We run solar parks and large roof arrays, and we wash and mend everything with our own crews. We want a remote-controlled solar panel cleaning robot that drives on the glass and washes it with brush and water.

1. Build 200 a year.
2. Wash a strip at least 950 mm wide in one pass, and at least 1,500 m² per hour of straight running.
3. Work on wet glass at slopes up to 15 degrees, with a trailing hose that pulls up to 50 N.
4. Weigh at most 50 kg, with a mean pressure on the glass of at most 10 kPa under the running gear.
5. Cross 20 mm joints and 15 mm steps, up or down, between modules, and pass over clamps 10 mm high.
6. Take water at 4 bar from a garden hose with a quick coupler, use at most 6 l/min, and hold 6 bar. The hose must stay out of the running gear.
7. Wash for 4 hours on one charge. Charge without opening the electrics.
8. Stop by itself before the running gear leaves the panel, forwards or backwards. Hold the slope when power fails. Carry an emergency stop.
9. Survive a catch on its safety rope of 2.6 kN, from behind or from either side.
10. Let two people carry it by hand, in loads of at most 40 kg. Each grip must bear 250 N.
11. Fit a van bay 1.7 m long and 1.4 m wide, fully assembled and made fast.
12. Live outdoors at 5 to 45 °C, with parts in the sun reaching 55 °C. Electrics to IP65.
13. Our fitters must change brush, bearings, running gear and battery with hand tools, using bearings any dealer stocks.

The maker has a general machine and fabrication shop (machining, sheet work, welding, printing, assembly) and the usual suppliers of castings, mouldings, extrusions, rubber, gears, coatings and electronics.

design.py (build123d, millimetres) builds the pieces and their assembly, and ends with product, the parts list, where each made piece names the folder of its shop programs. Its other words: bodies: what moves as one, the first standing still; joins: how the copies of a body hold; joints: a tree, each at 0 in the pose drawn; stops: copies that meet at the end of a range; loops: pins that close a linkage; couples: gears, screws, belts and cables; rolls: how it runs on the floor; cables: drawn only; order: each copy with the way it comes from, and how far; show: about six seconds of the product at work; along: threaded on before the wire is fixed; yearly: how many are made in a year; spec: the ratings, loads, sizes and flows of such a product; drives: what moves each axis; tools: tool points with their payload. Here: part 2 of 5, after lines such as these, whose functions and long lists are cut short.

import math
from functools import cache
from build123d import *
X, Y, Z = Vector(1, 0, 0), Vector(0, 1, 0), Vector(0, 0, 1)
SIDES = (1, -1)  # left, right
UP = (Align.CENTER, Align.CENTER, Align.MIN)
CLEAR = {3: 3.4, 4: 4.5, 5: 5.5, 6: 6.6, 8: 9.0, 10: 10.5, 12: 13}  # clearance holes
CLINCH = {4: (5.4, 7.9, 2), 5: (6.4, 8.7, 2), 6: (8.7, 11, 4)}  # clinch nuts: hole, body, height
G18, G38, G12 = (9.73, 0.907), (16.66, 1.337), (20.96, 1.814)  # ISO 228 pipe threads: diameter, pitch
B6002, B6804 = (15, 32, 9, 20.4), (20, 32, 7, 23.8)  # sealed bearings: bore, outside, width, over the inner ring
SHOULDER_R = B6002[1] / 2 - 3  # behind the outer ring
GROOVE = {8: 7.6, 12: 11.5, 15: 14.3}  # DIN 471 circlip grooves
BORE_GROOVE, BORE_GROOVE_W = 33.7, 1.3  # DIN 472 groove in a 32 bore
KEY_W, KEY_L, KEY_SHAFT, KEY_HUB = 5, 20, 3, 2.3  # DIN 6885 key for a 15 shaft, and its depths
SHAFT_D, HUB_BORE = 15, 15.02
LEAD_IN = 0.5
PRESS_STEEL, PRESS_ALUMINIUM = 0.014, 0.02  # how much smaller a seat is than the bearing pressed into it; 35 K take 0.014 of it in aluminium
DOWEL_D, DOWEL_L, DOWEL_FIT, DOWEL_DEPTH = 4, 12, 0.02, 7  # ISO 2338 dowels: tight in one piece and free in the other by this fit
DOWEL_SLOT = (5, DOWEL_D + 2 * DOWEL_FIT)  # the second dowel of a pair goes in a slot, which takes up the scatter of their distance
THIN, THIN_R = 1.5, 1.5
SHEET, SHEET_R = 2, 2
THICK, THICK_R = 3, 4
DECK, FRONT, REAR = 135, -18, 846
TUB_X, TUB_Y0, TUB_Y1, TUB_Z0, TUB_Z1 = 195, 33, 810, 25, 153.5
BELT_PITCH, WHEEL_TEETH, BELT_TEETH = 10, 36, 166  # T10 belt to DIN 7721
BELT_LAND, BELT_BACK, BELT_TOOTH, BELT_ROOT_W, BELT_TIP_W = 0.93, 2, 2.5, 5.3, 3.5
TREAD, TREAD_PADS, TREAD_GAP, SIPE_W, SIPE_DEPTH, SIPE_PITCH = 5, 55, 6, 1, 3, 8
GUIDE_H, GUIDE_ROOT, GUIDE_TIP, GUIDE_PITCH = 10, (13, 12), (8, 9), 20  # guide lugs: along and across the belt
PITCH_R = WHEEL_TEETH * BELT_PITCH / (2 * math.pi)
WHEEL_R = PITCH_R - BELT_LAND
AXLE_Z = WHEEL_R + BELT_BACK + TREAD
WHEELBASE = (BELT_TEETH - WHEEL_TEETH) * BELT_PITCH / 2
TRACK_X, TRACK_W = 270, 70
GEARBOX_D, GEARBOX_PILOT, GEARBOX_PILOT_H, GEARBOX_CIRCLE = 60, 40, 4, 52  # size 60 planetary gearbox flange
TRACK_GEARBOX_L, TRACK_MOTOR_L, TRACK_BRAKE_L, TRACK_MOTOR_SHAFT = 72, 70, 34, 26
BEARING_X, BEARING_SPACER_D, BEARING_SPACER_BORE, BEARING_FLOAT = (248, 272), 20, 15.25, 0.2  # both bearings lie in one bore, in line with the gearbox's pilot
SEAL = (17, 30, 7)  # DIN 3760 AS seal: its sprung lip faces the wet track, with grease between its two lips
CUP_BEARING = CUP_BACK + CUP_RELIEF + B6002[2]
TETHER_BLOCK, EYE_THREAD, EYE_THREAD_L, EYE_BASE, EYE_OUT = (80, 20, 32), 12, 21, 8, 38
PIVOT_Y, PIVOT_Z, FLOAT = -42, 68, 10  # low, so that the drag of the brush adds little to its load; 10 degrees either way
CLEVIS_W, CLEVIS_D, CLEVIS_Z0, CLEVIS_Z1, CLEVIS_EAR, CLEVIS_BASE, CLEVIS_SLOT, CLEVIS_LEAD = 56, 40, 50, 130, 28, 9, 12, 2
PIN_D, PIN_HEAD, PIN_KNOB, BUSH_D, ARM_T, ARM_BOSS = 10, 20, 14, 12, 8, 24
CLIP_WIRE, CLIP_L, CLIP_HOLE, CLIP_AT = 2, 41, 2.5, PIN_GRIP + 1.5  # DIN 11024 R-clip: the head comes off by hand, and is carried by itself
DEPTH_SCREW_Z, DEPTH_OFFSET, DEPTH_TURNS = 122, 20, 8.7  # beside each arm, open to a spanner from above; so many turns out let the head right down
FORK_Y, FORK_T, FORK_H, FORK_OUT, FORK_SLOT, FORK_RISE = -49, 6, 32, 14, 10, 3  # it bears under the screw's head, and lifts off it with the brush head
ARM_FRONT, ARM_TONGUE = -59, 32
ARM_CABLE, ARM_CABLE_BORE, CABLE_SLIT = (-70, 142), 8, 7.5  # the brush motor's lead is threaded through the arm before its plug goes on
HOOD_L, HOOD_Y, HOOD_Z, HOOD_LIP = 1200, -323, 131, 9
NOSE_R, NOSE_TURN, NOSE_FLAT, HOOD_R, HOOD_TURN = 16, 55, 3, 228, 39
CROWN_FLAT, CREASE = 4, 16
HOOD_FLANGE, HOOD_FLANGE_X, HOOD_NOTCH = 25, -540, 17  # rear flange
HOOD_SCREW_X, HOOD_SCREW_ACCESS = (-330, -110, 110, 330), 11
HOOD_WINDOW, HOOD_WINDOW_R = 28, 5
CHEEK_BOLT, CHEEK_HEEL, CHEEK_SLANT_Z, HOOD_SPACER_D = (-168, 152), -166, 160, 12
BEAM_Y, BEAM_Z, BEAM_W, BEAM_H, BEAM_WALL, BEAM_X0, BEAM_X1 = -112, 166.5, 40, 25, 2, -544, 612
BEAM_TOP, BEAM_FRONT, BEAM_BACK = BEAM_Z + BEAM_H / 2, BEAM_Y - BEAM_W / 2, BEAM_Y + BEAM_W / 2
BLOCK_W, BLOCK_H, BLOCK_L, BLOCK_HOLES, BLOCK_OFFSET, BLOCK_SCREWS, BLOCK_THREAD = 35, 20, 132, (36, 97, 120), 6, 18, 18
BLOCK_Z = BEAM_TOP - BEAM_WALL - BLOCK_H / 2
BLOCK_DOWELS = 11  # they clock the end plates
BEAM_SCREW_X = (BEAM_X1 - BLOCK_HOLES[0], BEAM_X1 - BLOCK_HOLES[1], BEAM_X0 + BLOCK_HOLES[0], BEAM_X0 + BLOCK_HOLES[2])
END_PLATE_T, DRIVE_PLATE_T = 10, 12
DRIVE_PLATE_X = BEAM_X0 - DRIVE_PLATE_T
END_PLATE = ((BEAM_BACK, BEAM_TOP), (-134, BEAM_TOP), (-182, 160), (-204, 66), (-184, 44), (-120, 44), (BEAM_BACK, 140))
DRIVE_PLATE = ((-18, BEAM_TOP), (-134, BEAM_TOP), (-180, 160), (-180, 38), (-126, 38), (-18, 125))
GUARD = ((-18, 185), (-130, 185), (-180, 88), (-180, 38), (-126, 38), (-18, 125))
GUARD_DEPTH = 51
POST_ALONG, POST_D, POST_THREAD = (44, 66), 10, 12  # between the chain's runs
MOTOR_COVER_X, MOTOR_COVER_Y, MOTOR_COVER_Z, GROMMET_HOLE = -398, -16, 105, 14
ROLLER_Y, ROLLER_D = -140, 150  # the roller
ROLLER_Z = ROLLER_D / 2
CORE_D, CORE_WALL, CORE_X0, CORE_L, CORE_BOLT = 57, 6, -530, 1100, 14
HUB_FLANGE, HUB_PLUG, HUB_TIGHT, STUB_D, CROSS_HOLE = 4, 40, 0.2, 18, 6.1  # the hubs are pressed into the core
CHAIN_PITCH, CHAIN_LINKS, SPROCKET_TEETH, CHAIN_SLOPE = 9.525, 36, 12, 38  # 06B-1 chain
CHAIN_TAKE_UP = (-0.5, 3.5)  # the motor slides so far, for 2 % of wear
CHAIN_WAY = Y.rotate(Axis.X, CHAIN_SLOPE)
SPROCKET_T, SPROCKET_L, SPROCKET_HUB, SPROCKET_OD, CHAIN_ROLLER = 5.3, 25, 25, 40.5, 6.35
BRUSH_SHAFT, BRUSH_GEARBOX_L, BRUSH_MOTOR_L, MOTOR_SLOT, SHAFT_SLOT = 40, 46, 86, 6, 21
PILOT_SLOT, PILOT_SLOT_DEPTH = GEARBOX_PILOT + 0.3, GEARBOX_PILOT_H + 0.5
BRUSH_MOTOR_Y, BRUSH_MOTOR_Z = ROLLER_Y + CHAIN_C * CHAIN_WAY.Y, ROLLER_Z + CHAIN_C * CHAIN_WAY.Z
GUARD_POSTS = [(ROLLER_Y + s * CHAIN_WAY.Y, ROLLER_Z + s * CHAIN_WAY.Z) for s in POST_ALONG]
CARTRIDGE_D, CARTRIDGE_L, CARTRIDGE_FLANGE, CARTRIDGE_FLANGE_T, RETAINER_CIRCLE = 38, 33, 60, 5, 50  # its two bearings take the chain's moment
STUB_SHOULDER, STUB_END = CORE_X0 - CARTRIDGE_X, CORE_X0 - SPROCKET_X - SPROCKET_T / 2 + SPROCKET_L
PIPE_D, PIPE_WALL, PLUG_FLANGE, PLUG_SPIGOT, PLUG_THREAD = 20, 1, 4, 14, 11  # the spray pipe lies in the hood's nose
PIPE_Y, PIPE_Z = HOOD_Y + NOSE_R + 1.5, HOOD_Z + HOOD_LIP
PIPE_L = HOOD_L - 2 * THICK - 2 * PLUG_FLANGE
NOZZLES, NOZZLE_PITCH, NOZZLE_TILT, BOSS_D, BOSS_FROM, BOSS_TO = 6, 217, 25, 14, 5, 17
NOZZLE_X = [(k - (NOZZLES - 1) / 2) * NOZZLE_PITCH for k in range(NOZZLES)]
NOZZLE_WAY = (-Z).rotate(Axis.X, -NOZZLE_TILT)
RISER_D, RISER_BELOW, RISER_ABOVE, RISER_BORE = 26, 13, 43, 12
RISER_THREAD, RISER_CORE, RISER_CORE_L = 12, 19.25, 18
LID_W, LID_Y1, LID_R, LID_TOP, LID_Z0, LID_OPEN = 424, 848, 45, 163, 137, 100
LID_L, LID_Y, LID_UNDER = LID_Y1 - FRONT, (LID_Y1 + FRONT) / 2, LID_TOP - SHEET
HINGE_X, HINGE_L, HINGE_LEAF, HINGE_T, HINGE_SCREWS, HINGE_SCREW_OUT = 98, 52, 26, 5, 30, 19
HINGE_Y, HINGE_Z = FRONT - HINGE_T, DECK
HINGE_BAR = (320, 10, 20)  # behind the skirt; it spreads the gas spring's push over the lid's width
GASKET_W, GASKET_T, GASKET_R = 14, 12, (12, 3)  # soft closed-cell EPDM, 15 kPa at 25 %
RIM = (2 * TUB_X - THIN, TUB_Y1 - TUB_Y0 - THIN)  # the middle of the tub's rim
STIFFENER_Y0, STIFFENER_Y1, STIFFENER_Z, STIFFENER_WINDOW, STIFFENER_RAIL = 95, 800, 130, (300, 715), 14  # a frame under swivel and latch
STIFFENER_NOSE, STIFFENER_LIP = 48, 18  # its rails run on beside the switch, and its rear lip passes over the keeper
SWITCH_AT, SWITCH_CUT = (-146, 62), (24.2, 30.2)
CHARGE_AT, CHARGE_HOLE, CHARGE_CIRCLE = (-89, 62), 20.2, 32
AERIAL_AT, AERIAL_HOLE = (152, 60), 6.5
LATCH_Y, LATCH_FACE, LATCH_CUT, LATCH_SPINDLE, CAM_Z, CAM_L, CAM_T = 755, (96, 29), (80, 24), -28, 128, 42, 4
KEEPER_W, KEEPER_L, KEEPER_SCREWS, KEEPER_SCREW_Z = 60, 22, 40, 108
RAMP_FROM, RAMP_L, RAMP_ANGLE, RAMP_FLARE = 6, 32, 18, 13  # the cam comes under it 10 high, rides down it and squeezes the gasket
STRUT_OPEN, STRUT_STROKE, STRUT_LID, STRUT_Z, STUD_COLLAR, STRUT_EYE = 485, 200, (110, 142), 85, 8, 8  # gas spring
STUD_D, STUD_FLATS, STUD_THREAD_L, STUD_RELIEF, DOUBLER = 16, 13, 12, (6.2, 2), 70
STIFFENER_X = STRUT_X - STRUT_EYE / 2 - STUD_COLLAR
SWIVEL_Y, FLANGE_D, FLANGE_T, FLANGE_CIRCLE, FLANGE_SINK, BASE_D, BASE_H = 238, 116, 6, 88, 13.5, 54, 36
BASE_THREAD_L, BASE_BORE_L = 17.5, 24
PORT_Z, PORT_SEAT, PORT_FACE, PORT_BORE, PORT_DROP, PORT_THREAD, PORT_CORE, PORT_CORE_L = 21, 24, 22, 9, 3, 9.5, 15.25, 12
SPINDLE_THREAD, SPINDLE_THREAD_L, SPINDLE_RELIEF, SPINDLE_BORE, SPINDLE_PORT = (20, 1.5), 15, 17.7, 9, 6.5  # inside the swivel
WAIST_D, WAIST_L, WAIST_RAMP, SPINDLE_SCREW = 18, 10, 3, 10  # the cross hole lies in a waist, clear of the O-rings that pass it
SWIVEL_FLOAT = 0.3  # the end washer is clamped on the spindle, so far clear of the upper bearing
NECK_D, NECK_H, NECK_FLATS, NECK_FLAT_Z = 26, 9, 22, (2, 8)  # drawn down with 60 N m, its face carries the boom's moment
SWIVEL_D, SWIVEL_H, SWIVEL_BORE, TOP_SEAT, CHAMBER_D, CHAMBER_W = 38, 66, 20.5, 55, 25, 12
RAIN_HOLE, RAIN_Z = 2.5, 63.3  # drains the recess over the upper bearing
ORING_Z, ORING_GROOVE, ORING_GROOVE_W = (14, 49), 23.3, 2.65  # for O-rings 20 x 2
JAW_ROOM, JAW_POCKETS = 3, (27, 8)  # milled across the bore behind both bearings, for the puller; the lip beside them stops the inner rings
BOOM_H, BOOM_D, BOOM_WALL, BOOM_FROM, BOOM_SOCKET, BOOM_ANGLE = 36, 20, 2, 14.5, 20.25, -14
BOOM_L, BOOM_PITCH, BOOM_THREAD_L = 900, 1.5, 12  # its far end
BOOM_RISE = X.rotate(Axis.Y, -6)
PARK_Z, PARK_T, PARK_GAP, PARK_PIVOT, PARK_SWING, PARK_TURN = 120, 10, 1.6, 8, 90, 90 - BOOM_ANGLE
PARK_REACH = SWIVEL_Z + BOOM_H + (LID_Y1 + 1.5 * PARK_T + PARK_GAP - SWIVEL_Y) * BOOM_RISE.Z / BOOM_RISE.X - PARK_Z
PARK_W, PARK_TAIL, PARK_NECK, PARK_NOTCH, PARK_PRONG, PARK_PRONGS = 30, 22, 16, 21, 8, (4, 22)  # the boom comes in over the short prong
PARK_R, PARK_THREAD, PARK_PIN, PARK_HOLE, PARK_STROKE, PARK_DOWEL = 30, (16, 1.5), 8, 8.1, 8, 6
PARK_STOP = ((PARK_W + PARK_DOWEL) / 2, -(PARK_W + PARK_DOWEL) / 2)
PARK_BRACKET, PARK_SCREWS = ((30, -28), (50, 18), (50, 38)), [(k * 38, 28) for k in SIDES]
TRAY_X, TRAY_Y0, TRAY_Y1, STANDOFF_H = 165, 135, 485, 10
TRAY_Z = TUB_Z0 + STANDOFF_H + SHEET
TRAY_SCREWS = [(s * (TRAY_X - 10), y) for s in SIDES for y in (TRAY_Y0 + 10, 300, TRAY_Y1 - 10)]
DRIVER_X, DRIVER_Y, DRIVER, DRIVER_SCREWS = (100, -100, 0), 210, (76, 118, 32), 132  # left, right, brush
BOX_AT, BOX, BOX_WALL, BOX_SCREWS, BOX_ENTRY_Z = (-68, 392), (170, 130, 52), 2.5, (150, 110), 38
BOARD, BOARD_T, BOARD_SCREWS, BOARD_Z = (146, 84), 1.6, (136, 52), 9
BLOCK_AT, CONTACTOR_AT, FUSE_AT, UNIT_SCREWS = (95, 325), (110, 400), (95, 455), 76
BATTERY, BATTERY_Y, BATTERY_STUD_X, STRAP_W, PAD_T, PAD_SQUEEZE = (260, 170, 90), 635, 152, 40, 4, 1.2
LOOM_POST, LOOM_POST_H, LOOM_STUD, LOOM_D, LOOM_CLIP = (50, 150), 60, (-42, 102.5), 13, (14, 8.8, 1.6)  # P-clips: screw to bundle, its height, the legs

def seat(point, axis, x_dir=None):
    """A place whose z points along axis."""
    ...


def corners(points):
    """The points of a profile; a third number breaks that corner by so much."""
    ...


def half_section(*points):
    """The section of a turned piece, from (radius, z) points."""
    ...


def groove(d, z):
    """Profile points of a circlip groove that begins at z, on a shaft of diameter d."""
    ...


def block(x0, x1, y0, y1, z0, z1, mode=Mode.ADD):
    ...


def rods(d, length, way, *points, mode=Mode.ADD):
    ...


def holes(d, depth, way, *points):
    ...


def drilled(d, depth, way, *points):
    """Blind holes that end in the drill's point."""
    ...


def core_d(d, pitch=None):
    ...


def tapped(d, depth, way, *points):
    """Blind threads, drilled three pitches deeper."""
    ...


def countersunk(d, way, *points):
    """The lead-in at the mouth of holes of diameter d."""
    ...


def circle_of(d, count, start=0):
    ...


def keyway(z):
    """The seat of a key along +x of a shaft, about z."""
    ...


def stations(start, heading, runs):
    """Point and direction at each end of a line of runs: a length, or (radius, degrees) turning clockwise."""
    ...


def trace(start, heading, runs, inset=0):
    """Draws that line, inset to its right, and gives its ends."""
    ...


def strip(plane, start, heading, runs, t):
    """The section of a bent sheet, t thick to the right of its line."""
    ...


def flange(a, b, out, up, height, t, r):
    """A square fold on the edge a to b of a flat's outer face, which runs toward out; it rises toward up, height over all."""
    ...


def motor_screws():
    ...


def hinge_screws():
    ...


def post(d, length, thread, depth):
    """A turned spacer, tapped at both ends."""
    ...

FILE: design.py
def cable_slit(x, depth):
    """From the cable's hole to the edge beside the roller."""
    way = (Vector(0, ROLLER_Y, ROLLER_Z) - Vector(0, *ARM_CABLE)).normalized()
    with BuildSketch(Plane((x, *ARM_CABLE), x_dir=way, z_dir=X)) as slit:
        Rectangle(25, CABLE_SLIT, align=(Align.MIN, Align.CENTER))
    extrude(slit.sketch, -depth, mode=Mode.SUBTRACT)


def head_arm_blank():
    heel = FRONT - CLEVIS_BASE - PIVOT_Y  # this face meets the clevis at full lift
    raised = lambda u, v: tuple(Vector(u, v).rotate(Axis.Z, FLOAT) + Vector(PIVOT_Y, PIVOT_Z))[:2]
    under, tongue = BEAM_TOP - BEAM_H, BEAM_BACK - ARM_TONGUE
    with BuildPart() as arm:  # both are welded to the beam in one jig
        with BuildSketch(Plane.YZ):
            Polygon(
                (BEAM_BACK, BEAM_TOP - 3), (BEAM_BACK, under), (tongue, under), (tongue, under - 4), (BEAM_BACK - 16, under - 8), (BEAM_BACK + 6, 134), (ARM_FRONT, 102),
                (ARM_FRONT, PIVOT_Z + 10), (PIVOT_Y - 9, PIVOT_Z - 7), raised(6, -9), raised(heel, 6), raised(heel, 76), align=None)
            with Locations((PIVOT_Y, PIVOT_Z)):
                Circle(ARM_BOSS / 2)
        extrude(amount=ARM_T / 2, both=True)
        holes(BUSH_D, ARM_T, X, (-ARM_T / 2, PIVOT_Y, PIVOT_Z), (-ARM_T / 2, *ARM_CABLE))
    return arm.part


def make_head_arm():
    with BuildPart() as arm:
        add(head_arm_blank())
        for k in SIDES:
            countersunk(BUSH_D, X * -k, (k * ARM_T / 2, PIVOT_Y, PIVOT_Z))
    return arm.part


def make_depth_fork():
    with BuildPart() as fork:  # the screw lies in its z axis; its edge toward +x is welded to the arm
        with BuildSketch():
            with Locations((-FORK_OUT, 0)):
                Rectangle(FORK_OUT + DEPTH_OFFSET - ARM_T / 2, FORK_H, align=(Align.MIN, Align.CENTER))
            with Locations((0, FORK_RISE - FORK_H / 2)):
                SlotCenterToCenter(FORK_H, FORK_SLOT, 90, mode=Mode.SUBTRACT)
            chamfer(vertices().group_by(Axis.Y)[0].sort_by(Axis.X)[:3], 2)
        extrude(amount=FORK_T / 2, both=True)
    return fork.part


# ---------------------------------------------------------------- brush head
def make_beam():
    with BuildPart() as beam:
        with BuildSketch(Plane.YZ.offset(BEAM_X0)):
            Rectangle(BEAM_W, BEAM_H)
            Rectangle(BEAM_W - 2 * BEAM_WALL, BEAM_H - 2 * BEAM_WALL, mode=Mode.SUBTRACT)
        extrude(amount=BEAM_X1 - BEAM_X0)
        holes(CLEAR[8], BEAM_WALL, -Z, *[(x, BLOCK_OFFSET, BEAM_H / 2) for x in BEAM_SCREW_X])
        holes(CLEAR[5], BEAM_WALL, Y, *[(x, -BEAM_W / 2, 0) for x in HOOD_SCREW_X])
        holes(HOOD_SCREW_ACCESS, BEAM_WALL, -Y, *[(x, BEAM_W / 2, 0) for x in HOOD_SCREW_X])  # the screws go in through the back wall
    return beam.part


def make_end_block():
    with BuildPart() as end:
        block(0, BLOCK_L, -BLOCK_W / 2, BLOCK_W / 2, -BLOCK_H / 2, BLOCK_H / 2)
        holes(8, BLOCK_H, Z, *[(x, BLOCK_OFFSET, -BLOCK_H / 2) for x in BLOCK_HOLES])  # tapped M8
        tapped(6, BLOCK_THREAD, X, *[(0, k * BLOCK_SCREWS / 2, 0) for k in SIDES])
        drilled(DOWEL_D - DOWEL_FIT, DOWEL_DEPTH, X, *[(0, 0, k * BLOCK_DOWELS / 2) for k in SIDES])
    return end.part


def block_screws():
    return [(BEAM_Y + k * BLOCK_SCREWS / 2, BLOCK_Z) for k in SIDES]


def block_dowels():
    return [(BEAM_Y, BLOCK_Z + k * BLOCK_DOWELS / 2) for k in SIDES]


def dowel_seats(way):
    """The upper dowel locates the plate in a reamed hole; the lower one clocks it between the flanks of a slot."""
    upper, lower = block_dowels()
    drilled(DOWEL_D + DOWEL_FIT, DOWEL_DEPTH, way, (0, *upper))
    with BuildSketch(Plane.YZ) as slot:
        with Locations(lower):
            SlotOverall(*DOWEL_SLOT, rotation=90)
    extrude(slot.sketch, DOWEL_DEPTH, dir=way, mode=Mode.SUBTRACT)


def make_end_plate():
    with BuildPart() as plate:
        with BuildSketch(Plane.YZ) as outline:
            Polygon(*END_PLATE, align=None)
            fillet(outline.vertices().filter_by_position(Axis.Y, 0, BEAM_TOP - 1), 10)
        extrude(amount=END_PLATE_T, dir=X)
        holes(CLEAR[6], END_PLATE_T, X, *[(0, *p) for p in (*block_screws(), CHEEK_BOLT)])
        holes(CLEAR[8], END_PLATE_T, X, (0, ROLLER_Y, ROLLER_Z))
        dowel_seats(X)
    return plate.part


def brush_motor_screws():
    """Two beside the chain, one between its runs and one beyond the sprocket: a straight key reaches all with the chain on."""
    return [(BRUSH_MOTOR_Y + p.X, BRUSH_MOTOR_Z + p.Y) for p in circle_of(GEARBOX_CIRCLE, 4, CHAIN_SLOPE)]


def take_up_slots(d, *points):
    """Slots along the chain, in which the motor slides."""
    back, on = CHAIN_TAKE_UP
    with BuildSketch(Plane.YZ) as slots:
        with Locations(*[(y + (back + on) / 2 * CHAIN_WAY.Y, z + (back + on) / 2 * CHAIN_WAY.Z) for y, z in points]):
            SlotCenterToCenter(on - back, d, CHAIN_SLOPE)
    return slots.sketch


def retainer_screws():
    return [(ROLLER_Y + p.X, ROLLER_Z + p.Y) for p in circle_of(RETAINER_CIRCLE, 3, 90)]


def make_drive_plate():
    with BuildPart() as plate:
        with BuildSketch(Plane.YZ) as outline:
            Polygon(*DRIVE_PLATE, align=None)
            fillet(outline.vertices(), 3)
        extrude(amount=DRIVE_PLATE_T, dir=-X)
        motor = (BRUSH_MOTOR_Y, BRUSH_MOTOR_Z)
        extrude(take_up_slots(SHAFT_SLOT, motor), DRIVE_PLATE_T, dir=-X, mode=Mode.SUBTRACT)
        extrude(take_up_slots(PILOT_SLOT, motor), PILOT_SLOT_DEPTH, dir=-X, mode=Mode.SUBTRACT)
        extrude(take_up_slots(MOTOR_SLOT, *brush_motor_screws()), DRIVE_PLATE_T, dir=-X, mode=Mode.SUBTRACT)
        dowel_seats(-X)
        holes(CARTRIDGE_D, DRIVE_PLATE_T, -X, (0, ROLLER_Y, ROLLER_Z))
        countersunk(CARTRIDGE_D, -X, (0, ROLLER_Y, ROLLER_Z))
        holes(CLEAR[6], DRIVE_PLATE_T, -X, *[(0, *p) for p in block_screws()])
        holes(6, DRIVE_PLATE_T, -X, (0, *CHEEK_BOLT))  # tapped M6
        holes(4, DRIVE_PLATE_T, -X, *[(0, *p) for p in retainer_screws()])  # tapped M4
        holes(CLEAR[4], DRIVE_PLATE_T, -X, *[(0, *p) for p in GUARD_POSTS])
    return plate.part


def make_bearing_cartridge():
    r, w, body, rim, end = (B6002[1] - PRESS_ALUMINIUM) / 2, B6002[2], CARTRIDGE_D / 2 - 0.02, CARTRIDGE_FLANGE / 2, CARTRIDGE_L
    with BuildPart() as cartridge:
        revolve(half_section(
            (rim, 0, LEAD_IN), (rim, CARTRIDGE_FLANGE_T), (body, CARTRIDGE_FLANGE_T), (body, end, LEAD_IN),
            (r, end, LEAD_IN), (r, end - w), (SHOULDER_R, end - w), (SHOULDER_R, w), (r, w), (r, 0, LEAD_IN)), Axis.Z)
        holes(CLEAR[4], CARTRIDGE_FLANGE_T, Z, *circle_of(RETAINER_CIRCLE, 3))
    return cartridge.part


def hood_runs():
    """From the front lip over the crown to the flange on the beam."""
    fold = THIN + THIN_R
    runs = [HOOD_LIP, (NOSE_R, NOSE_TURN), NOSE_FLAT, (HOOD_R, HOOD_TURN), CROWN_FLAT, (fold, CREASE)]
    end, way = stations((HOOD_Y, HOOD_Z), 90, runs)[-1]
    return [*runs, (BEAM_FRONT - end.X - fold * (1 + way.Y)) / way.X, (fold, 180 - NOSE_TURN - HOOD_TURN - CREASE), HOOD_FLANGE]


def hood_sheet():
    with BuildPart() as hood:
        extrude(strip(Plane.YZ, (HOOD_Y, HOOD_Z), 90, hood_runs(), THIN), HOOD_L / 2, both=True)
        start, way = stations((HOOD_Y, HOOD_Z), 90, [*hood_runs()[:6], HOOD_NOTCH])[-1]
        with BuildSketch(Plane.YZ.offset(HOOD_FLANGE_X)):  # the flange stops short of the chain guard
            with Locations(Location(start, math.degrees(math.atan2(way.Y, way.X)))):
                Rectangle(40, 100, align=(Align.MIN, Align.CENTER))
        extrude(amount=-HOOD_L, mode=Mode.SUBTRACT)
        holes(CLINCH[5][0], THIN, -Y, *[(x, BEAM_FRONT, BEAM_Z) for x in HOOD_SCREW_X])
    return hood.part


def make_hood():
    with BuildPart() as hood:
        add(hood_sheet())
        with BuildSketch(Plane.XY.offset(PIPE_Z)):  # window for the riser
            with Locations((0, PIPE_Y)):
                RectangleRounded(HOOD_WINDOW, HOOD_WINDOW, HOOD_WINDOW_R)
        extrude(amount=RISER_ABOVE, mode=Mode.SUBTRACT)
    return hood.part


def make_hood_cheek():
    with BuildPart() as cheek:
        with BuildSketch(Plane.YZ):
            with BuildLine():
                start, end = trace((HOOD_Y, HOOD_Z), 90, [*hood_runs()[:6], HOOD_NOTCH - 2], THIN)
                Polyline(end, (end.X, CHEEK_SLANT_Z), (CHEEK_HEEL, HOOD_Z), start)
            make_face()
        extrude(amount=THICK / 2, both=True)
        holes(CLEAR[6], THICK, X, (-THICK / 2, PIPE_Y, PIPE_Z), (-THICK / 2, *CHEEK_BOLT))
    return cheek.part


def sleeve(d, bore, length):
    with BuildPart() as tube:
        revolve(half_section((bore / 2, 0), (d / 2, 0, LEAD_IN), (d / 2, length, LEAD_IN), (bore / 2, length)), Axis.Z)
    return tube.part


def make_short_hood_spacer():
    return sleeve(HOOD_SPACER_D, CLEAR[6], BEAM_X1 - HOOD_L / 2)


def make_long_hood_spacer():
    return sleeve(HOOD_SPACER_D, CLEAR[6], HOOD_L / 2 - THICK + DRIVE_PLATE_X)


def make_guard_post():
    return post(POST_D, GUARD_DEPTH - THIN, 4, POST_THREAD)


def make_chain_guard():
    bend, face, gap = THIN + THIN_R, DRIVE_PLATE_X - GUARD_DEPTH, 1.5
    points = [Vector(face, *p) for p in GUARD]
    ways = [(b - a).normalized() for a, b in zip(points, points[1:] + points[:1])]
    inward = [X.cross(way) for way in ways]
    flat = [p + (inward[k - 1] + inward[k]) * (bend / (1 + inward[k - 1].dot(inward[k]))) for k, p in enumerate(points)]
    with BuildPart() as guard:
        with BuildSketch(Plane.YZ.offset(face)):
            Polygon(*[(p.Y, p.Z) for p in flat], align=None)
        extrude(amount=THIN, dir=X)
        for k, way in enumerate(ways):
            flange(flat[k] + way * gap, flat[(k + 1) % len(flat)] - way * gap, -inward[k], X, GUARD_DEPTH, THIN, THIN_R)
        holes(CLEAR[4], THIN, X, *[(face, *p) for p in GUARD_POSTS])
    return guard.part


def make_motor_cover():
    bend, top = THIN + THIN_R, BEAM_TOP + THIN
    x, y, drop = MOTOR_COVER_X - bend, MOTOR_COVER_Y - bend + 1, top - MOTOR_COVER_Z
    with BuildPart() as cover:
        block(DRIVE_PLATE_X, x, BEAM_FRONT + 2, y, BEAM_TOP, top)
        flange((DRIVE_PLATE_X, y, top), (x - 1, y, top), Y, -Z, drop, THIN, THIN_R)
        flange((x, BEAM_BACK + 1, top), (x, y - 1, top), X, -Z, drop, THIN, THIN_R)
        holes(CLEAR[8], THIN, Z, *[(x, BEAM_Y + BLOCK_OFFSET, BEAM_TOP) for x in BEAM_SCREW_X[2:]])
        holes(GROMMET_HOLE, THIN, -X, (MOTOR_COVER_X, *ARM_CABLE))
        cable_slit(MOTOR_COVER_X, THIN)
        holes(ROLLER_D + 8, THIN, -X, (MOTOR_COVER_X, ROLLER_Y, ROLLER_Z))  # clears the bristles
    return cover.part


def make_roller_hub():
    r, bore = (CORE_D + HUB_TIGHT) / 2 - CORE_WALL, STUB_D / 2 + 0.01
    with BuildPart() as hub:
        revolve(half_section((bore, -HUB_FLANGE, LEAD_IN), (CORE_D / 2, -HUB_FLANGE, LEAD_IN), (CORE_D / 2, 0), (r, 0), (r, HUB_PLUG, 1), (bore, HUB_PLUG, LEAD_IN)), Axis.Z)
        holes(CROSS_HOLE, CORE_D, Y, (0, -CORE_D / 2, CORE_BOLT))
    return hub.part


def stub(length, d, *journal):
    """A stub shaft along z from the core's end; its shoulder stands length outside."""
    revolve(half_section((0, -HUB_PLUG), (STUB_D / 2, -HUB_PLUG, LEAD_IN), (STUB_D / 2, length), (d / 2, length), *journal), Axis.Z)
    holes(CROSS_HOLE, STUB_D, Y, (0, -STUB_D / 2, -CORE_BOLT))


def make_drive_stub():
    with BuildPart() as shaft:
        stub(STUB_SHOULDER, SHAFT_D, *groove(SHAFT_D, STUB_SHOULDER + CARTRIDGE_L + BEARING_FLOAT), (SHAFT_D / 2, STUB_END, LEAD_IN), (0, STUB_END))
        keyway(STUB_END - SPROCKET_L / 2)
    return shaft.part


def make_idle_stub():
    d, end = SHAFT_D - 0.02, BEAM_X1 - CUP_BEARING + B6002[2] - CORE_X0 - CORE_L  # it slides in its bearing as the core grows
    with BuildPart() as shaft:
        stub(HUB_FLANGE + 2, d, (d / 2, end, LEAD_IN), (0, end))
    return shaft.part


def make_spray_pipe():
    with BuildPart() as pipe:
        with BuildSketch(Plane.YZ):
            Circle(PIPE_D / 2)
            Circle(PIPE_D / 2 - PIPE_WALL, mode=Mode.SUBTRACT)
        extrude(amount=PIPE_L / 2, both=True)
        holes(BOSS_D, PIPE_D, NOZZLE_WAY, *[(x, 0, 0) for x in NOZZLE_X])
        holes(RISER_BORE, PIPE_D, Z, (0, 0, 0))
    return pipe.part


def make_nozzle_boss():
    r = BOSS_D / 2 - 0.05
    with BuildPart() as boss:  # tapped G1/8
        revolve(half_section((G18[0] / 2, BOSS_FROM), (r, BOSS_FROM, LEAD_IN), (r, BOSS_TO, LEAD_IN), (G18[0] / 2, BOSS_TO)), Axis.Z)
    return boss.part


def make_pipe_plug():
    r = PIPE_D / 2 - PIPE_WALL - 0.1
    with BuildPart() as plug:
        revolve(half_section((0, -PLUG_SPIGOT), (r, -PLUG_SPIGOT, LEAD_IN), (r, 0), (PIPE_D / 2, 0), (PIPE_D / 2, PLUG_FLANGE, LEAD_IN), (0, PLUG_FLANGE)), Axis.Z)
        tapped(6, PLUG_THREAD, -Z, (0, 0, PLUG_FLANGE))
    return plug.part


def make_riser():
    with BuildPart() as riser:
        revolve(half_section((0, -RISER_BELOW), (RISER_D / 2, -RISER_BELOW, LEAD_IN), (RISER_D / 2, RISER_ABOVE, LEAD_IN), (0, RISER_ABOVE)), Axis.Z)
        holes(G12[0], RISER_THREAD, -Z, (0, 0, RISER_ABOVE))  # tapped G1/2
        drilled(RISER_CORE, RISER_CORE_L, -Z, (0, 0, RISER_ABOVE))
        holes(RISER_BORE, RISER_ABOVE, Z, (0, 0, 0))
        holes(PIPE_D + 0.25, RISER_D, X, (-RISER_D / 2, 0, 0))
    return riser.part


# ---------------------------------------------------------------- lid and swivel
def flange_screws():
    return [(p.X, SWIVEL_Y + p.Y) for p in circle_of(FLANGE_CIRCLE, 4)]


def charge_screws():
    return [(CHARGE_AT[0] + p.X, CHARGE_AT[1] + p.Y) for p in circle_of(CHARGE_CIRCLE, 4, 45)]


def make_lid_top():
    with BuildPart() as top:
        with BuildSketch(Plane.XY.offset(LID_UNDER)):
            with Locations((0, LID_Y)):
                RectangleRounded(LID_W, LID_L, LID_R)
            with Locations(SWITCH_AT):
                Rectangle(*SWITCH_CUT, mode=Mode.SUBTRACT)
            with Locations((0, LATCH_Y)):
                SlotOverall(*LATCH_CUT, mode=Mode.SUBTRACT)
        extrude(amount=SHEET)
        for d, points in ((CLEAR[6], flange_screws()), (CHARGE_HOLE, [CHARGE_AT]), (CLEAR[3], charge_screws()), (AERIAL_HOLE, [AERIAL_AT])):
            holes(d, SHEET, Z, *[(*p, LID_UNDER) for p in points])
    return top.part


def make_lid_skirt():
    seam, corner, side, end = 0.4, (LID_R, 90), LID_L - 2 * LID_R, LID_W - 2 * LID_R  # one strip, butt welded at the rear
    with BuildPart() as skirt:
        extrude(strip(Plane.XY.offset(LID_Z0), (seam / 2, LID_Y1), 0, [(end - seam) / 2, corner, side, corner, end, corner, side, corner, (end - seam) / 2], THIN), LID_UNDER - LID_Z0, dir=Z)
        holes(CLEAR[5], THIN, Y, *[(x, FRONT, HINGE_Z + HINGE_SCREW_OUT) for x in hinge_screws()])
        holes(CLINCH[6][0], THIN, -Y, *[(x, LID_Y1, PARK_Z + z) for x, z in PARK_SCREWS])
    return skirt.part


def make_hinge_bar():
    length, thick, high = HINGE_BAR
    with BuildPart() as bar:
        block(-length / 2, length / 2, 0, thick, -high, 0)
        holes(5, thick, Y, *[(x, 0, HINGE_Z + HINGE_SCREW_OUT - LID_UNDER) for x in hinge_screws()])  # tapped M5
    return bar.part


def make_lid_stiffener():
    bend, deep, gap = THICK + THICK_R, LID_UNDER - STIFFENER_Z, 3
    x, y = STIFFENER_X - bend, STIFFENER_Y1 - bend
    with BuildPart() as frame:  # stitch welded under the top: its rails keep the long sides down on the gasket
        block(-x, x, STIFFENER_Y0, y, LID_UNDER - THICK, LID_UNDER)
        for s in SIDES:
            flange((s * x, STIFFENER_Y0, LID_UNDER), (s * x, y - gap, LID_UNDER), X * s, -Z, deep, THICK, THICK_R)
            rail = s * (STIFFENER_X - THICK), s * STIFFENER_X
            block(*rail, STIFFENER_NOSE, STIFFENER_Y0, STIFFENER_Z, LID_UNDER - bend - 1)
            block(*rail, STIFFENER_NOSE, STIFFENER_Y0 - gap, STIFFENER_Z, LID_UNDER)
        flange((gap - x, y, LID_UNDER), (x - gap, y, LID_UNDER), Y, -Z, STIFFENER_LIP, THICK, THICK_R)
        with BuildSketch(Plane.XY.offset(LID_UNDER)):
            with Locations((0, STIFFENER_Y0 + 45)):
                RectangleRounded(2 * x - 50, 60, 15)
            with Locations((0, STIFFENER_WINDOW[0])):
                RectangleRounded(2 * (x - STIFFENER_RAIL), STIFFENER_WINDOW[1] - STIFFENER_WINDOW[0], 20, align=(Align.CENTER, Align.MIN))
            with Locations((0, LATCH_Y)):
                SlotOverall(LATCH_CUT[0] + 1, LATCH_CUT[1] + 1)
        extrude(amount=-THICK, mode=Mode.SUBTRACT)
        holes(CLINCH[6][0], THICK, -Z, *[(*p, LID_UNDER) for p in flange_screws()])
        holes(5, THICK, -Z, (*LOOM_STUD, LID_UNDER))  # clinch stud M5
        holes(CLEAR[8], THICK, -X, (STIFFENER_X, *STRUT_LID))
    return frame.part


def make_lid_gasket():
    w, length = RIM
    with BuildPart() as gasket:  # at its free height; under the latched lid the tub's rim sinks 4.5 into it
        with BuildSketch():
            RectangleRounded(w + GASKET_W, length + GASKET_W, GASKET_R[0])
            RectangleRounded(w - GASKET_W, length - GASKET_W, GASKET_R[1], mode=Mode.SUBTRACT)
        extrude(amount=GASKET_T)
    return gasket.part


def make_latch_keeper():
    bend, wall = THICK + THICK_R, TUB_Y1 - THIN
    top, front, root = CAM_Z + THICK - bend, wall - KEEPER_L, KEEPER_L - bend - THICK
    start, way = stations((RAMP_FROM, CAM_Z), 0, [(bend, -RAMP_ANGLE)])[-1]
    with BuildPart() as keeper:
        block(-KEEPER_W / 2, KEEPER_W / 2, wall - THICK, wall, KEEPER_SCREW_Z - 10, top)
        flange((-KEEPER_W / 2, wall, top), (RAMP_FROM, wall, top), Z, -Y, KEEPER_L, THICK, THICK_R)
        extrude(strip(Plane.XZ.offset(-front), (RAMP_FROM, CAM_Z + THICK), 0, [(THICK_R, -RAMP_ANGLE)], THICK), root, dir=Y)
        with BuildSketch(Plane((start.X, front, start.Y), x_dir=(way.X, 0, way.Y), z_dir=(-way.Y, 0, way.X))):
            Polygon((0, 0), (RAMP_L - 4, -RAMP_FLARE), (RAMP_L, -RAMP_FLARE), (RAMP_L, root), (0, root), align=None)
        extrude(amount=THICK)
        holes(CLEAR[6], THICK, -Y, *[(k * KEEPER_SCREWS / 2, wall, KEEPER_SCREW_Z) for k in SIDES])
    return keeper.part


STUD_CLIP = STUD_COLLAR + STRUT_EYE + 0.2

def make_strut_stud():
    neck, relief = STUD_RELIEF
    with BuildPart() as stud:  # M8 below the collar
        revolve(half_section(
            (0, -STUD_THREAD_L), (4, -STUD_THREAD_L, 1), (4, -relief), (neck / 2, -relief), (neck / 2, 0), (STUD_D / 2, 0), (STUD_D / 2, STUD_COLLAR, LEAD_IN),
            (4, STUD_COLLAR), *groove(8, STUD_CLIP), (4, STUD_CLIP + 3, LEAD_IN), (0, STUD_CLIP + 3)), Axis.Z)
        for k in SIDES:  # spanner flats
            block(k * STUD_FLATS / 2, k * STUD_D, -STUD_D, STUD_D, 0, STUD_COLLAR, Mode.SUBTRACT)
    return stud.part


def make_strut_doubler():
    with BuildPart() as doubler:  # bonded to the tub's wall, it spreads the stud's moment
        with BuildSketch():
            RectangleRounded(DOUBLER, DOUBLER, 10)
        extrude(amount=SHEET)
        holes(CLEAR[8], SHEET, Z, (0, 0, 0))
    return doubler.part


def make_swivel_base():
    with BuildPart() as base:
        revolve(half_section((0, 0), (FLANGE_D / 2, 0, LEAD_IN), (FLANGE_D / 2, FLANGE_T, LEAD_IN), (BASE_D / 2, FLANGE_T), (BASE_D / 2, BASE_H, 1), (0, BASE_H)), Axis.Z)
        holes(SPINDLE_THREAD[0], BASE_THREAD_L, -Z, (0, 0, BASE_H))  # tapped M20 x 1.5
        drilled(core_d(*SPINDLE_THREAD), BASE_BORE_L, -Z, (0, 0, BASE_H))
        holes(PORT_FACE, BASE_D, -Y, (0, -PORT_SEAT, PORT_Z))
        holes(G38[0], PORT_THREAD, Y, (0, -PORT_SEAT, PORT_Z))  # tapped G3/8, high enough for a socket to pass over the flange
        holes(PORT_CORE, PORT_CORE_L, Y, (0, -PORT_SEAT, PORT_Z))
        holes(PORT_BORE, PORT_SEAT, -Y, (0, 0, PORT_Z - PORT_DROP))  # it passes under the spindle
        with Locations(*[p + Z * FLANGE_T for p in circle_of(FLANGE_CIRCLE, 4)]):
            CounterSinkHole(CLEAR[6] / 2, FLANGE_SINK / 2, FLANGE_T, 90)
    return base.part


def park_bracket_blank():
    with BuildPart() as blank:
        with BuildSketch() as outline:
            Polygon(*PARK_BRACKET, *[(-x, y) for x, y in PARK_BRACKET[::-1]], align=None)
            fillet(outline.vertices(), 5)
        extrude(amount=PARK_T)
    return blank.part


def make_park_bracket():
    with BuildPart() as bracket:
        add(park_bracket_blank())
        holes(6, PARK_T, Z, (0, 0, 0))  # tapped M6
        holes(PARK_HOLE, PARK_T, Z, (PARK_R, 0, 0), (0, PARK_R, 0))
        holes(PARK_DOWEL - DOWEL_FIT, PARK_T, Z, (*PARK_STOP, 0))
        with Locations(*[(*p, PARK_T) for p in PARK_SCREWS]):
            CounterSinkHole(CLEAR[6] / 2, FLANGE_SINK / 2, PARK_T, 90)
    return bracket.part


def make_park_post():
    root, neck, head, (short, long) = PARK_W / 2, PARK_NECK / 2, PARK_NOTCH / 2 + PARK_PRONG, PARK_PRONGS
    side = [(-PARK_TAIL, root), (PARK_R + 18, root), (PARK_REACH - 40, neck), (PARK_REACH - 14, head)]
    with BuildPart() as park:  # along x from its pivot; its edge meets the dowel when it is down, and its tail when it is up
        with BuildSketch() as outline:
            Polygon(*[(x, -y) for x, y in side], (PARK_REACH + short, -head), (PARK_REACH + short, 0), (PARK_REACH + long, 0), (PARK_REACH + long, head), *side[::-1], align=None)
            with Locations((PARK_REACH - 1 + long, 0)):
                SlotCenterToCenter(2 * long, PARK_NOTCH, mode=Mode.SUBTRACT)
            fillet(outline.vertices().filter_by(lambda v: not 0 < v.X < PARK_REACH), 2)
        extrude(amount=PARK_T)
        holes(PARK_PIVOT, PARK_T, Z, (0, 0, 0))
        holes(PARK_THREAD[0], PARK_T, Z, (PARK_R, 0, 0))  # tapped M16 x 1.5
    return park.part


SPINDLE_TOP = NECK_H + TOP_SEAT + B6804[2] + SWIVEL_FLOAT


def spindle_waist():
    """Its (radius, z) corners, upward."""
    r, low, mid = B6804[0] / 2, WAIST_D / 2, NECK_H + BOOM_H
    return (r, mid - WAIST_L / 2 - WAIST_RAMP), (low, mid - WAIST_L / 2), (low, mid + WAIST_L / 2), (r, mid + WAIST_L / 2 + WAIST_RAMP)


def make_swivel_spindle():
    r, thread, relief, shoulder = B6804[0] / 2, SPINDLE_THREAD[0] / 2, SPINDLE_RELIEF / 2, B6804[3] / 2 - 0.4
    with BuildPart() as spindle:  # no edge stands in the O-rings' way: a 20 degree lead-in at the top, and an end screw in place of a groove
        revolve(half_section(
            (0, -SPINDLE_THREAD_L), (thread, -SPINDLE_THREAD_L, 1), (thread, -3), (relief, -3), (relief, 0), (NECK_D / 2, 0), (NECK_D / 2, NECK_H - 1), (shoulder, NECK_H - 1), (shoulder, NECK_H), (r, NECK_H),
            *spindle_waist(), (r, SPINDLE_TOP - 2), (r - 0.7, SPINDLE_TOP), (0, SPINDLE_TOP)), Axis.Z)
        drilled(SPINDLE_BORE, SPINDLE_THREAD_L + NECK_H + BOOM_H + 4, Z, (0, 0, -SPINDLE_THREAD_L))
        holes(SPINDLE_PORT, 2 * r, X, (-r, 0, NECK_H + BOOM_H))
        tapped(6, SPINDLE_SCREW, -Z, (0, 0, SPINDLE_TOP))
        for k in SIDES:  # spanner flats
            block(k * NECK_FLATS / 2, k * NECK_D, -NECK_D, NECK_D, *NECK_FLAT_Z, Mode.SUBTRACT)
    return spindle.part


def swivel_head(stock):
    """The head with so much left in its bearing seats, which are bored when the boom is welded in."""
    r, bed, w, relief, lead = SWIVEL_BORE / 2, (B6804[1] - PRESS_STEEL) / 2 - stock, B6804[2], 14, LEAD_IN + stock
    recess = lambda z, width, d: ((r, z + width / 2), (d / 2, z + width / 2), (d / 2, z - width / 2), (r, z - width / 2))
    with BuildPart() as head:
        revolve(half_section(
            (bed, 0, lead), (SWIVEL_D / 2, 0, LEAD_IN), (SWIVEL_D / 2, SWIVEL_H, LEAD_IN), (bed, SWIVEL_H, lead), (bed, TOP_SEAT), (relief, TOP_SEAT), (relief, TOP_SEAT - 1), (r, TOP_SEAT - 1),
            *recess(ORING_Z[1], ORING_GROOVE_W, ORING_GROOVE), *recess(BOOM_H, CHAMBER_W, CHAMBER_D), *recess(ORING_Z[0], ORING_GROOVE_W, ORING_GROOVE),
            (r, w + 1), (relief, w + 1), (relief, w), (bed, w)), Axis.Z)
        for z in (w, TOP_SEAT - JAW_ROOM):
            with BuildSketch(Plane.XY.offset(z)):
                SlotOverall(*JAW_POCKETS)
            extrude(amount=JAW_ROOM, mode=Mode.SUBTRACT)
        drilled(BOOM_SOCKET, SWIVEL_D - BOOM_FROM, -BOOM_RISE, Z * BOOM_H + BOOM_RISE * SWIVEL_D)  # the drill's point opens the chamber
        holes(RAIN_HOLE, SWIVEL_D / 2, -X, (0, 0, RAIN_Z))
    return head.part


def make_swivel_head():
    return swivel_head(0)


def make_boom():
    with BuildPart() as boom:  # TIG welded into the swivel head; M20 x 1.5 at its far end
        with BuildSketch():
            Circle(BOOM_D / 2)
            Circle(BOOM_D / 2 - BOOM_WALL, mode=Mode.SUBTRACT)
        extrude(amount=BOOM_L)
    return boom.part


# ---------------------------------------------------------------- electrical bay
def unit_screws():
    """The M4 screws that hold drivers, box, block, contactor and fuse holder on the gear tray."""
    drivers = [(x, DRIVER_Y + k * DRIVER_SCREWS / 2) for x in DRIVER_X for k in SIDES]
    units = [(x + k * UNIT_SCREWS / 2, y) for x, y in (BLOCK_AT, CONTACTOR_AT, FUSE_AT) for k in SIDES]
    return drivers + units + [(BOX_AT[0] + i * BOX_SCREWS[0] / 2, BOX_AT[1] + k * BOX_SCREWS[1] / 2) for i in SIDES for k in SIDES]


def make_gear_tray():
    with BuildPart() as tray:
        with BuildSketch(Plane.XY.offset(TRAY_Z - SHEET)):
            with Locations((0, (TRAY_Y0 + TRAY_Y1) / 2)):
                RectangleRounded(2 * TRAY_X, TRAY_Y1 - TRAY_Y0, 8)
            with Locations(BOX_AT):
                RectangleRounded(BOX[0] - 45, BOX[1] - 25, 12, mode=Mode.SUBTRACT)
            with Locations(*[(x, DRIVER_Y) for x in DRIVER_X]):
                RectangleRounded(DRIVER[0] - 20, DRIVER[1] - 18, 12, mode=Mode.SUBTRACT)
        extrude(amount=SHEET)
        holes(CLEAR[4], SHEET, -Z, *[(*p, TRAY_Z) for p in TRAY_SCREWS])
        holes(CLEAR[5], SHEET, -Z, (*LOOM_POST, TRAY_Z))
        holes(CLINCH[4][0], SHEET, -Z, *[(*p, TRAY_Z) for p in unit_screws()])
    return tray.part


def make_battery_tray():
    bend, half, lip = THIN + THIN_R, BATTERY[1] / 2 + 0.5 + THIN, 22
    with BuildPart() as tray:
        extrude(strip(Plane.YZ, (half, lip + bend), -90, [lip, (bend, 90), 2 * (half - bend), (bend, 90), lip], THIN), TRAY_X, both=True)
        with BuildSketch():
            with GridLocations(BATTERY[0] / 2 - 5, 0, 2, 1):
                RectangleRounded(BATTERY[0] / 2 - 25, BATTERY[1] - 40, 12)
        extrude(amount=THIN, mode=Mode.SUBTRACT)
        holes(CLEAR[5], THIN, Z, *[(s * BATTERY_STUD_X, 0, 0) for s in SIDES])
    return tray.part


def make_battery_strap():
    bend, wall, top = SHEET + SHEET_R, BATTERY[0] / 2 + 0.5 + SHEET, BATTERY[2] + PAD_T - PAD_SQUEEZE + SHEET
    foot, leg = TRAY_X - wall - SHEET_R, top - 2 * bend
    with BuildPart() as strap:
        extrude(strip(Plane.XZ, (-TRAY_X, SHEET), 0, [foot, (SHEET_R, -90), leg, (bend, 90), 2 * (wall - bend), (bend, 90), leg, (SHEET_R, -90), foot], SHEET), STRAP_W / 2, both=True)
        holes(CLEAR[5], SHEET, Z, *[(s * BATTERY_STUD_X, 0, 0) for s in SIDES])
    return strap.part


def make_battery_pad():
    with BuildPart() as pad:
        Box(BATTERY[0] - 20, STRAP_W, PAD_T, align=UP)
    return pad.part


def board_screws():
    return [(i * BOARD_SCREWS[0] / 2, k * BOARD_SCREWS[1] / 2) for i in SIDES for k in SIDES]


def make_control_board():
    with BuildPart() as board:
        Box(*BOARD, BOARD_T, align=UP)
        holes(3.2, BOARD_T, Z, *board_screws())
    return board.part


# ---------------------------------------------------------------- bought: fasteners and machine elements
KEY_FLATS = {3: 2.5, 4: 3, 5: 4, 6: 5, 8: 6}
NUT_FLATS = {4: 7, 5: 8, 6: 10, 8: 13, 10: 16}


def hexagon(flats, z0, z1, mode=Mode.ADD):
    with BuildSketch(Plane.XY.offset(z0)) as outline:
        RegularPolygon(flats / 2, 6, major_radius=False)
    extrude(outline.sketch, z1 - z0, dir=Z, mode=mode)


def shank(d, length):
    return (0, -length), (d / 2, -length, 0.5), (d / 2, 0)


@cache
def cap_screw(d, length):
    head = {4: 7, 5: 8.5, 6: 10, 8: 13}[d] / 2
    with BuildPart() as screw:
        revolve(half_section(*shank(d, length), (head, 0), (head, d, 0.1 * d), (0, d)), Axis.Z)
        hexagon(KEY_FLATS[d], 0.45 * d, d, Mode.SUBTRACT)
    return screw.part


@cache
def button_screw(d, length):
    head, high, key = {3: (5.7, 1.65, 2), 4: (7.6, 2.2, 2.5), 5: (9.5, 2.75, 3), 6: (10.5, 3.3, 4), 8: (14, 4.4, 5)}[d]
    with BuildPart() as screw:
        with BuildSketch(Plane.XZ):
            with BuildLine():
                Polyline((0.6 * key, high), (0, high), *corners(shank(d, length)), (head / 2, 0), (head / 2, 0.15 * high))
                RadiusArc((head / 2, 0.15 * high), (0.6 * key, high), -0.55 * head)
            make_face()
        revolve(axis=Axis.Z)
        hexagon(key, 0.4 * high, high, Mode.SUBTRACT)
    return screw.part


@cache
def countersunk_screw(d, length):
    head = 1.12 * d
    with BuildPart() as screw:
        revolve(half_section(*shank(d, length)[:2], (d / 2, d / 2 - head), (head, 0), (0, 0)), Axis.Z)
        hexagon(d - 2, -0.44 * d, 0, Mode.SUBTRACT)
    return screw.part


@cache
def hex_bolt(d, length):
    with BuildPart() as bolt:
        revolve(half_section(*shank(d, length), (0, 0)), Axis.Z)
        hexagon(NUT_FLATS[d], 0, {6: 4, 8: 5.3}[d])
    return bolt.part


@cache
def set_screw(d, length):
    with BuildPart() as screw:
        revolve(half_section(*shank(d, length), (0, 0)), Axis.Z)
        hexagon(d / 2, -0.45 * d, 0, Mode.SUBTRACT)
    return screw.part


@cache
def nut(d, high, flats=None):
    with BuildPart() as body:
        hexagon(flats or NUT_FLATS[d], 0, high)
        holes(d, high, Z, (0, 0, 0))
    return body.part


@cache
def lock_nut(d):
    body, high = {4: (3.2, 5), 5: (4.7, 6.2), 6: (5.2, 7), 8: (6.8, 9.2), 10: (8.4, 11.4)}[d]
    with BuildPart() as locking:
        hexagon(NUT_FLATS[d], 0, body)
        revolve(half_section((0, body), (0.47 * NUT_FLATS[d], body), (0.47 * NUT_FLATS[d], high, 0.1 * d), (0, high)), Axis.Z)
        holes(d, high, Z, (0, 0, 0))
    return locking.part


def wing_nut():
    with BuildPart() as wings:
        Cone(5, 4, 6.5, align=UP)
        with BuildSketch(Plane.XZ):
            Polygon((4, 2.3), (12.5, 9), (12.5, 11.5), (8.5, 13), (3.5, 6.5), align=None)
            mirror(about=Plane.YZ)
        extrude(amount=1, both=True)
        holes(5, 6.5, Z, (0, 0, 0))
    return wings.part


@cache
def ring(bore, outside, width):
    with BuildPart() as body:
        revolve(half_section((bore / 2, 0), (outside / 2, 0), (outside / 2, width), (bore / 2, width)), Axis.Z)
    return body.part


@cache
def clinch_nut(d):
    hole, body, high = CLINCH[d]
    with BuildPart() as clinch:
        revolve(half_section((d / 2, -0.9), (hole / 2, -0.9), (hole / 2, 0), (body / 2, 0), (body / 2, high), (d / 2, high)), Axis.Z)
    return clinch.part


def clinch_stud(length):
    with BuildPart() as stud:
        revolve(half_section((0, 0), (2.5, 0), (2.5, length, 0.6), (0, length)), Axis.Z)
    return stud.part


def inner_ring(size):
    return ring(size[0], size[3], size[2])


def outer_ring(size):
    return ring(size[3] + 0.6, size[1], size[2])


@cache
def circlip(d):
    t, lug, b, inner = 0.8 if d == 8 else 1, 2.8 + d / 18, 0.9 + d / 12, GROOVE[d] / 2
    with BuildPart() as clip:
        with BuildSketch():
            with Locations((0, 0.2 * b)):
                Circle(inner + 0.8 * b)
            with Locations((0, -0.6 * inner)):
                Rectangle(0.35 * d + 4.4, inner + lug, align=(Align.CENTER, Align.MAX))
            Circle(inner + lug, mode=Mode.INTERSECT)
            Circle(inner, mode=Mode.SUBTRACT)
            Rectangle(0.22 * d, 2 * d, align=(Align.CENTER, Align.MAX), mode=Mode.SUBTRACT)
            with Locations(*[(k * (0.11 * d + 1.4), 1.8 - inner - lug) for k in SIDES]):
                Circle(0.6, mode=Mode.SUBTRACT)
        extrude(amount=t)
    return clip.part


def r_clip():
    """Its straight leg along x, through a pin on z."""
    grip, loop, bend, y = (PIN_D + CLIP_WIRE) / 2, 2.4 * CLIP_WIRE, 2 * CLIP_WIRE, 3.2 * CLIP_WIRE
    x = math.sqrt((grip + bend) ** 2 - y**2)
    back = -x - math.sqrt((bend + loop) ** 2 - (y - loop) ** 2)
    f, g, tip = loop / (loop + bend), grip / (grip + bend), CLIP_L + back - loop - CLIP_WIRE / 2
    with BuildPart() as clip:
        with BuildLine() as wire:
            Line((tip, 0), (back, 0))
            arc = TangentArc((back, 0), (back - f * (x + back), loop + f * (y - loop)), tangent=(-1, 0))
            for end in ((-g * x, g * y), (g * x, g * y), (x + 0.77 * bend, y - 0.64 * bend)):
                arc = TangentArc(arc @ 1, end, tangent=arc % 1)
        with BuildSketch(Plane((tip, 0, 0), z_dir=-X)):
            Circle(CLIP_WIRE / 2)
        sweep(path=wire.line)
    return clip.part


def dowel(d, length):
    with BuildPart() as pin:
        revolve(half_section((0, 0), (d / 2, 0, 0.4), (d / 2, length, 0.4), (0, length)), Axis.Z)
    return pin.part


def shoulder_screw():
    """Thread along -z, shoulder along +z."""
    r, shoulder, top = PARK_PIVOT / 2 - 0.02, 12, 17.5
    with BuildPart() as screw:
        revolve(half_section(*shank(6, 11), (r, 0), (r, shoulder), (6.5, shoulder), (6.5, top, 0.6), (0, top)), Axis.Z)
        hexagon(4, top - 3.3, top, Mode.SUBTRACT)
    return screw.part


def bore_circlip():
    outer = BORE_GROOVE / 2
    with BuildPart() as clip:
        with BuildSketch():
            Circle(outer)
            with Locations((0, -0.6)):
                Circle(outer - 2.6, mode=Mode.SUBTRACT)
            with Locations((0, 3.5 - outer)):
                Rectangle(16, 3.8)
            Circle(outer, mode=Mode.INTERSECT)
            Rectangle(6.6, 2 * outer, align=(Align.CENTER, Align.MAX), mode=Mode.SUBTRACT)
            with Locations(*[(k * 5.7, 3.4 - outer) for k in SIDES]):
                Circle(1.25, mode=Mode.SUBTRACT)
        extrude(amount=1.2)
    return clip.part


def parallel_key():
    with BuildPart() as key:
        with BuildSketch(Plane((SHAFT_D / 2 - KEY_SHAFT, 0, 0), x_dir=Z, z_dir=X)):
            SlotOverall(KEY_L, KEY_W)
        extrude(amount=KEY_W)
    return key.part


def lip_seal():
    r, out, w = SEAL[0] / 2, SEAL[1] / 2, SEAL[2]
    with BuildPart() as seal:
        revolve(half_section((out, 0, 0.5), (out, w), (out - 1.7, w), (out - 1.7, 2), (r + 2.1, 2), (r + 2.4, w - 1), (r + 1.6, w - 0.4), (r, 5), (r + 1.4, 2), (r, 0.7), (r, 0.3), (r + 1.5, 0)), Axis.Z)
    return seal.part


def o_ring():
    with BuildPart() as seal:
        Torus((B6804[0] + ORING_GROOVE) / 4, 1)
    return seal.part


def flanged_bush():
    with BuildPart() as bush:
        revolve(half_section((PIN_D / 2 + 0.02, -ARM_T / 2), (BUSH_D / 2, -ARM_T / 2, 0.4), (BUSH_D / 2, 0), (9, 0), (9, 1), (PIN_D / 2 + 0.02, 1)), Axis.Z)
    return bush.part


def eye_swivel():
    with BuildPart() as base:
        revolve(half_section(*shank(EYE_THREAD, EYE_THREAD_L), (8, 0), (8, EYE_BASE + 6), (10.5, EYE_BASE + 6), (10.5, EYE_BASE + 10), (0, EYE_BASE + 10)), Axis.Z)
        hexagon(30, 0, EYE_BASE)
    return base.part


def eye_ring():
    with BuildPart() as eye:
        revolve(half_section((0, EYE_BASE), (15, EYE_BASE), (15, EYE_BASE + 14, 3), (0, EYE_BASE + 14)), Axis.Z)
        with Locations(seat((0, 0, EYE_OUT), Y)):
            Torus(20, 5)
        holes(16.1, 6, Z, (0, 0, EYE_BASE))
        holes(21.2, 4.2, Z, (0, 0, EYE_BASE + 5.9))
    return eye.part


def grommet(bore, hole, wall, barb):
    r, waist, lip, nose = bore / 2, hole / 2, hole / 2 + 2, hole / 2 + barb
    with BuildPart() as rubber:
        revolve(half_section((r, -1.5), (lip, -1.5, 0.6), (lip, 0), (waist, 0), (waist, wall), (nose, wall), (nose, wall + 1.5, 0.6), (r, wall + 1.5)), Axis.Z)
    return rubber.part


# ---------------------------------------------------------------- bought: drives
def gearmotor_case(gearbox, motor, shaft_room):
    """Planetary gearbox and brushless motor behind the flange at z = 0."""
    revolve(half_section((0, -gearbox), (GEARBOX_D / 2, -gearbox, 1), (GEARBOX_D / 2, 0, 1), (GEARBOX_PILOT / 2, 0), (GEARBOX_PILOT / 2, GEARBOX_PILOT_H, LEAD_IN), (0, GEARBOX_PILOT_H)), Axis.Z)
    rods(57, motor, -Z, (0, 0, -gearbox))
    holes(SHAFT_D + 0.2, shaft_room + GEARBOX_PILOT_H, Z, (0, 0, -shaft_room))


TRACK_OUTLETS = (TRACK_GEARBOX_L + TRACK_MOTOR_L - 34, TRACK_GEARBOX_L + TRACK_MOTOR_L + TRACK_BRAKE_L / 2)


def track_motor_case():
    with BuildPart() as case:
        gearmotor_case(TRACK_GEARBOX_L, TRACK_MOTOR_L, 20)
        rods(56, TRACK_BRAKE_L, -Z, (0, 0, -TRACK_GEARBOX_L - TRACK_MOTOR_L))
        rods(13, 8, X, *[(25, 0, -z) for z in TRACK_OUTLETS])  # outlets of the motor's and the brake's cable
        holes(5, 14, -Z, *motor_screws())
    return case.part


def brush_motor_case():
    with BuildPart() as case:
        gearmotor_case(BRUSH_GEARBOX_L, BRUSH_MOTOR_L, 20)
        rods(12, 5, -Z, (ARM_CABLE[0] - BRUSH_MOTOR_Y, BRUSH_MOTOR_Z - ARM_CABLE[1], -BRUSH_GEARBOX_L - BRUSH_MOTOR_L))
        holes(5, 14, -Z, *circle_of(GEARBOX_CIRCLE, 4, -CHAIN_SLOPE))
    return case.part


def motor_shaft(length, key):
    with BuildPart() as shaft:
        revolve(half_section((0, -20), (SHAFT_D / 2, -20), (SHAFT_D / 2, length, LEAD_IN), (0, length)), Axis.Z)
        with Locations((0, 0, key)):
            add(parallel_key())
    return shaft.part


def track_belt():
    """Drive wheel at the origin, idler along +x, width along z."""
    def at(s, r):
        """The point r from the wheels' axes, s along the pitch line from the top of the drive wheel."""
        s %= BELT_TEETH * BELT_PITCH
        wrap = math.pi * PITCH_R
        for start, centre, side in ((0, 0, 1), (WHEELBASE + wrap, WHEELBASE, -1)):
            if s <= start + WHEELBASE:
                return centre + side * (s - start), side * r
            if s <= start + WHEELBASE + wrap:
                turn = (s - start - WHEELBASE) / PITCH_R
                return centre + side * (WHEELBASE + r * math.sin(turn)), side * r * math.cos(turn)

    tip, back, pad = WHEEL_R - BELT_TOOTH, WHEEL_R + BELT_BACK, BELT_TEETH * BELT_PITCH / TREAD_PADS
    inside = [at(k * BELT_PITCH + along / 2, r) for k in range(BELT_TEETH) for along, r in ((-BELT_ROOT_W, WHEEL_R + 0.02), (-BELT_TIP_W, tip), (BELT_TIP_W, tip), (BELT_ROOT_W, WHEEL_R + 0.02))]
    gap = ((-0.3 * TREAD_GAP, back + 1), (0.3 * TREAD_GAP, back + 1), (TREAD_GAP / 2, AXLE_Z + 1), (-TREAD_GAP / 2, AXLE_Z + 1))  # between the rubber pads
    sipes = [[((pad + s * SIPE_PITCH + i * SIPE_W) / 2, r) for i, r in ((-1, AXLE_Z - SIPE_DEPTH), (1, AXLE_Z - SIPE_DEPTH), (1, AXLE_Z + 1), (-1, AXLE_Z + 1))] for s in SIDES]  # they wipe the water film
    gaps = [Polygon(*[at(k * pad + along, r) for along, r in cut], align=None) for k in range(TREAD_PADS) for cut in (gap, *sipes)]
    roots = [(Vector(at(s, WHEEL_R)), Vector(at(s, WHEEL_R - 1))) for s in range(0, BELT_TEETH * BELT_PITCH, GUIDE_PITCH)]
    with BuildPart() as lug:
        for z, size in ((-1, GUIDE_ROOT), (GUIDE_H, GUIDE_TIP)):
            with BuildSketch(Plane.XY.offset(z)):
                Rectangle(*size[::-1])
        loft()
    with BuildPart() as belt:
        with BuildSketch(Plane.XY.offset(-TRACK_W / 2)):
            with Locations((WHEELBASE / 2, 0)):
                SlotCenterToCenter(WHEELBASE, 2 * AXLE_Z)
            add(gaps, mode=Mode.SUBTRACT)
            Polygon(*inside[::-1], align=None, mode=Mode.SUBTRACT)
        extrude(amount=TRACK_W)
        with Locations(*[seat(p, q - p, Z) for p, q in roots]):
            add(lug.part, clean=False)
    return belt.part


CHAIN_R = CHAIN_PITCH / 2 / math.sin(math.pi / SPROCKET_TEETH)
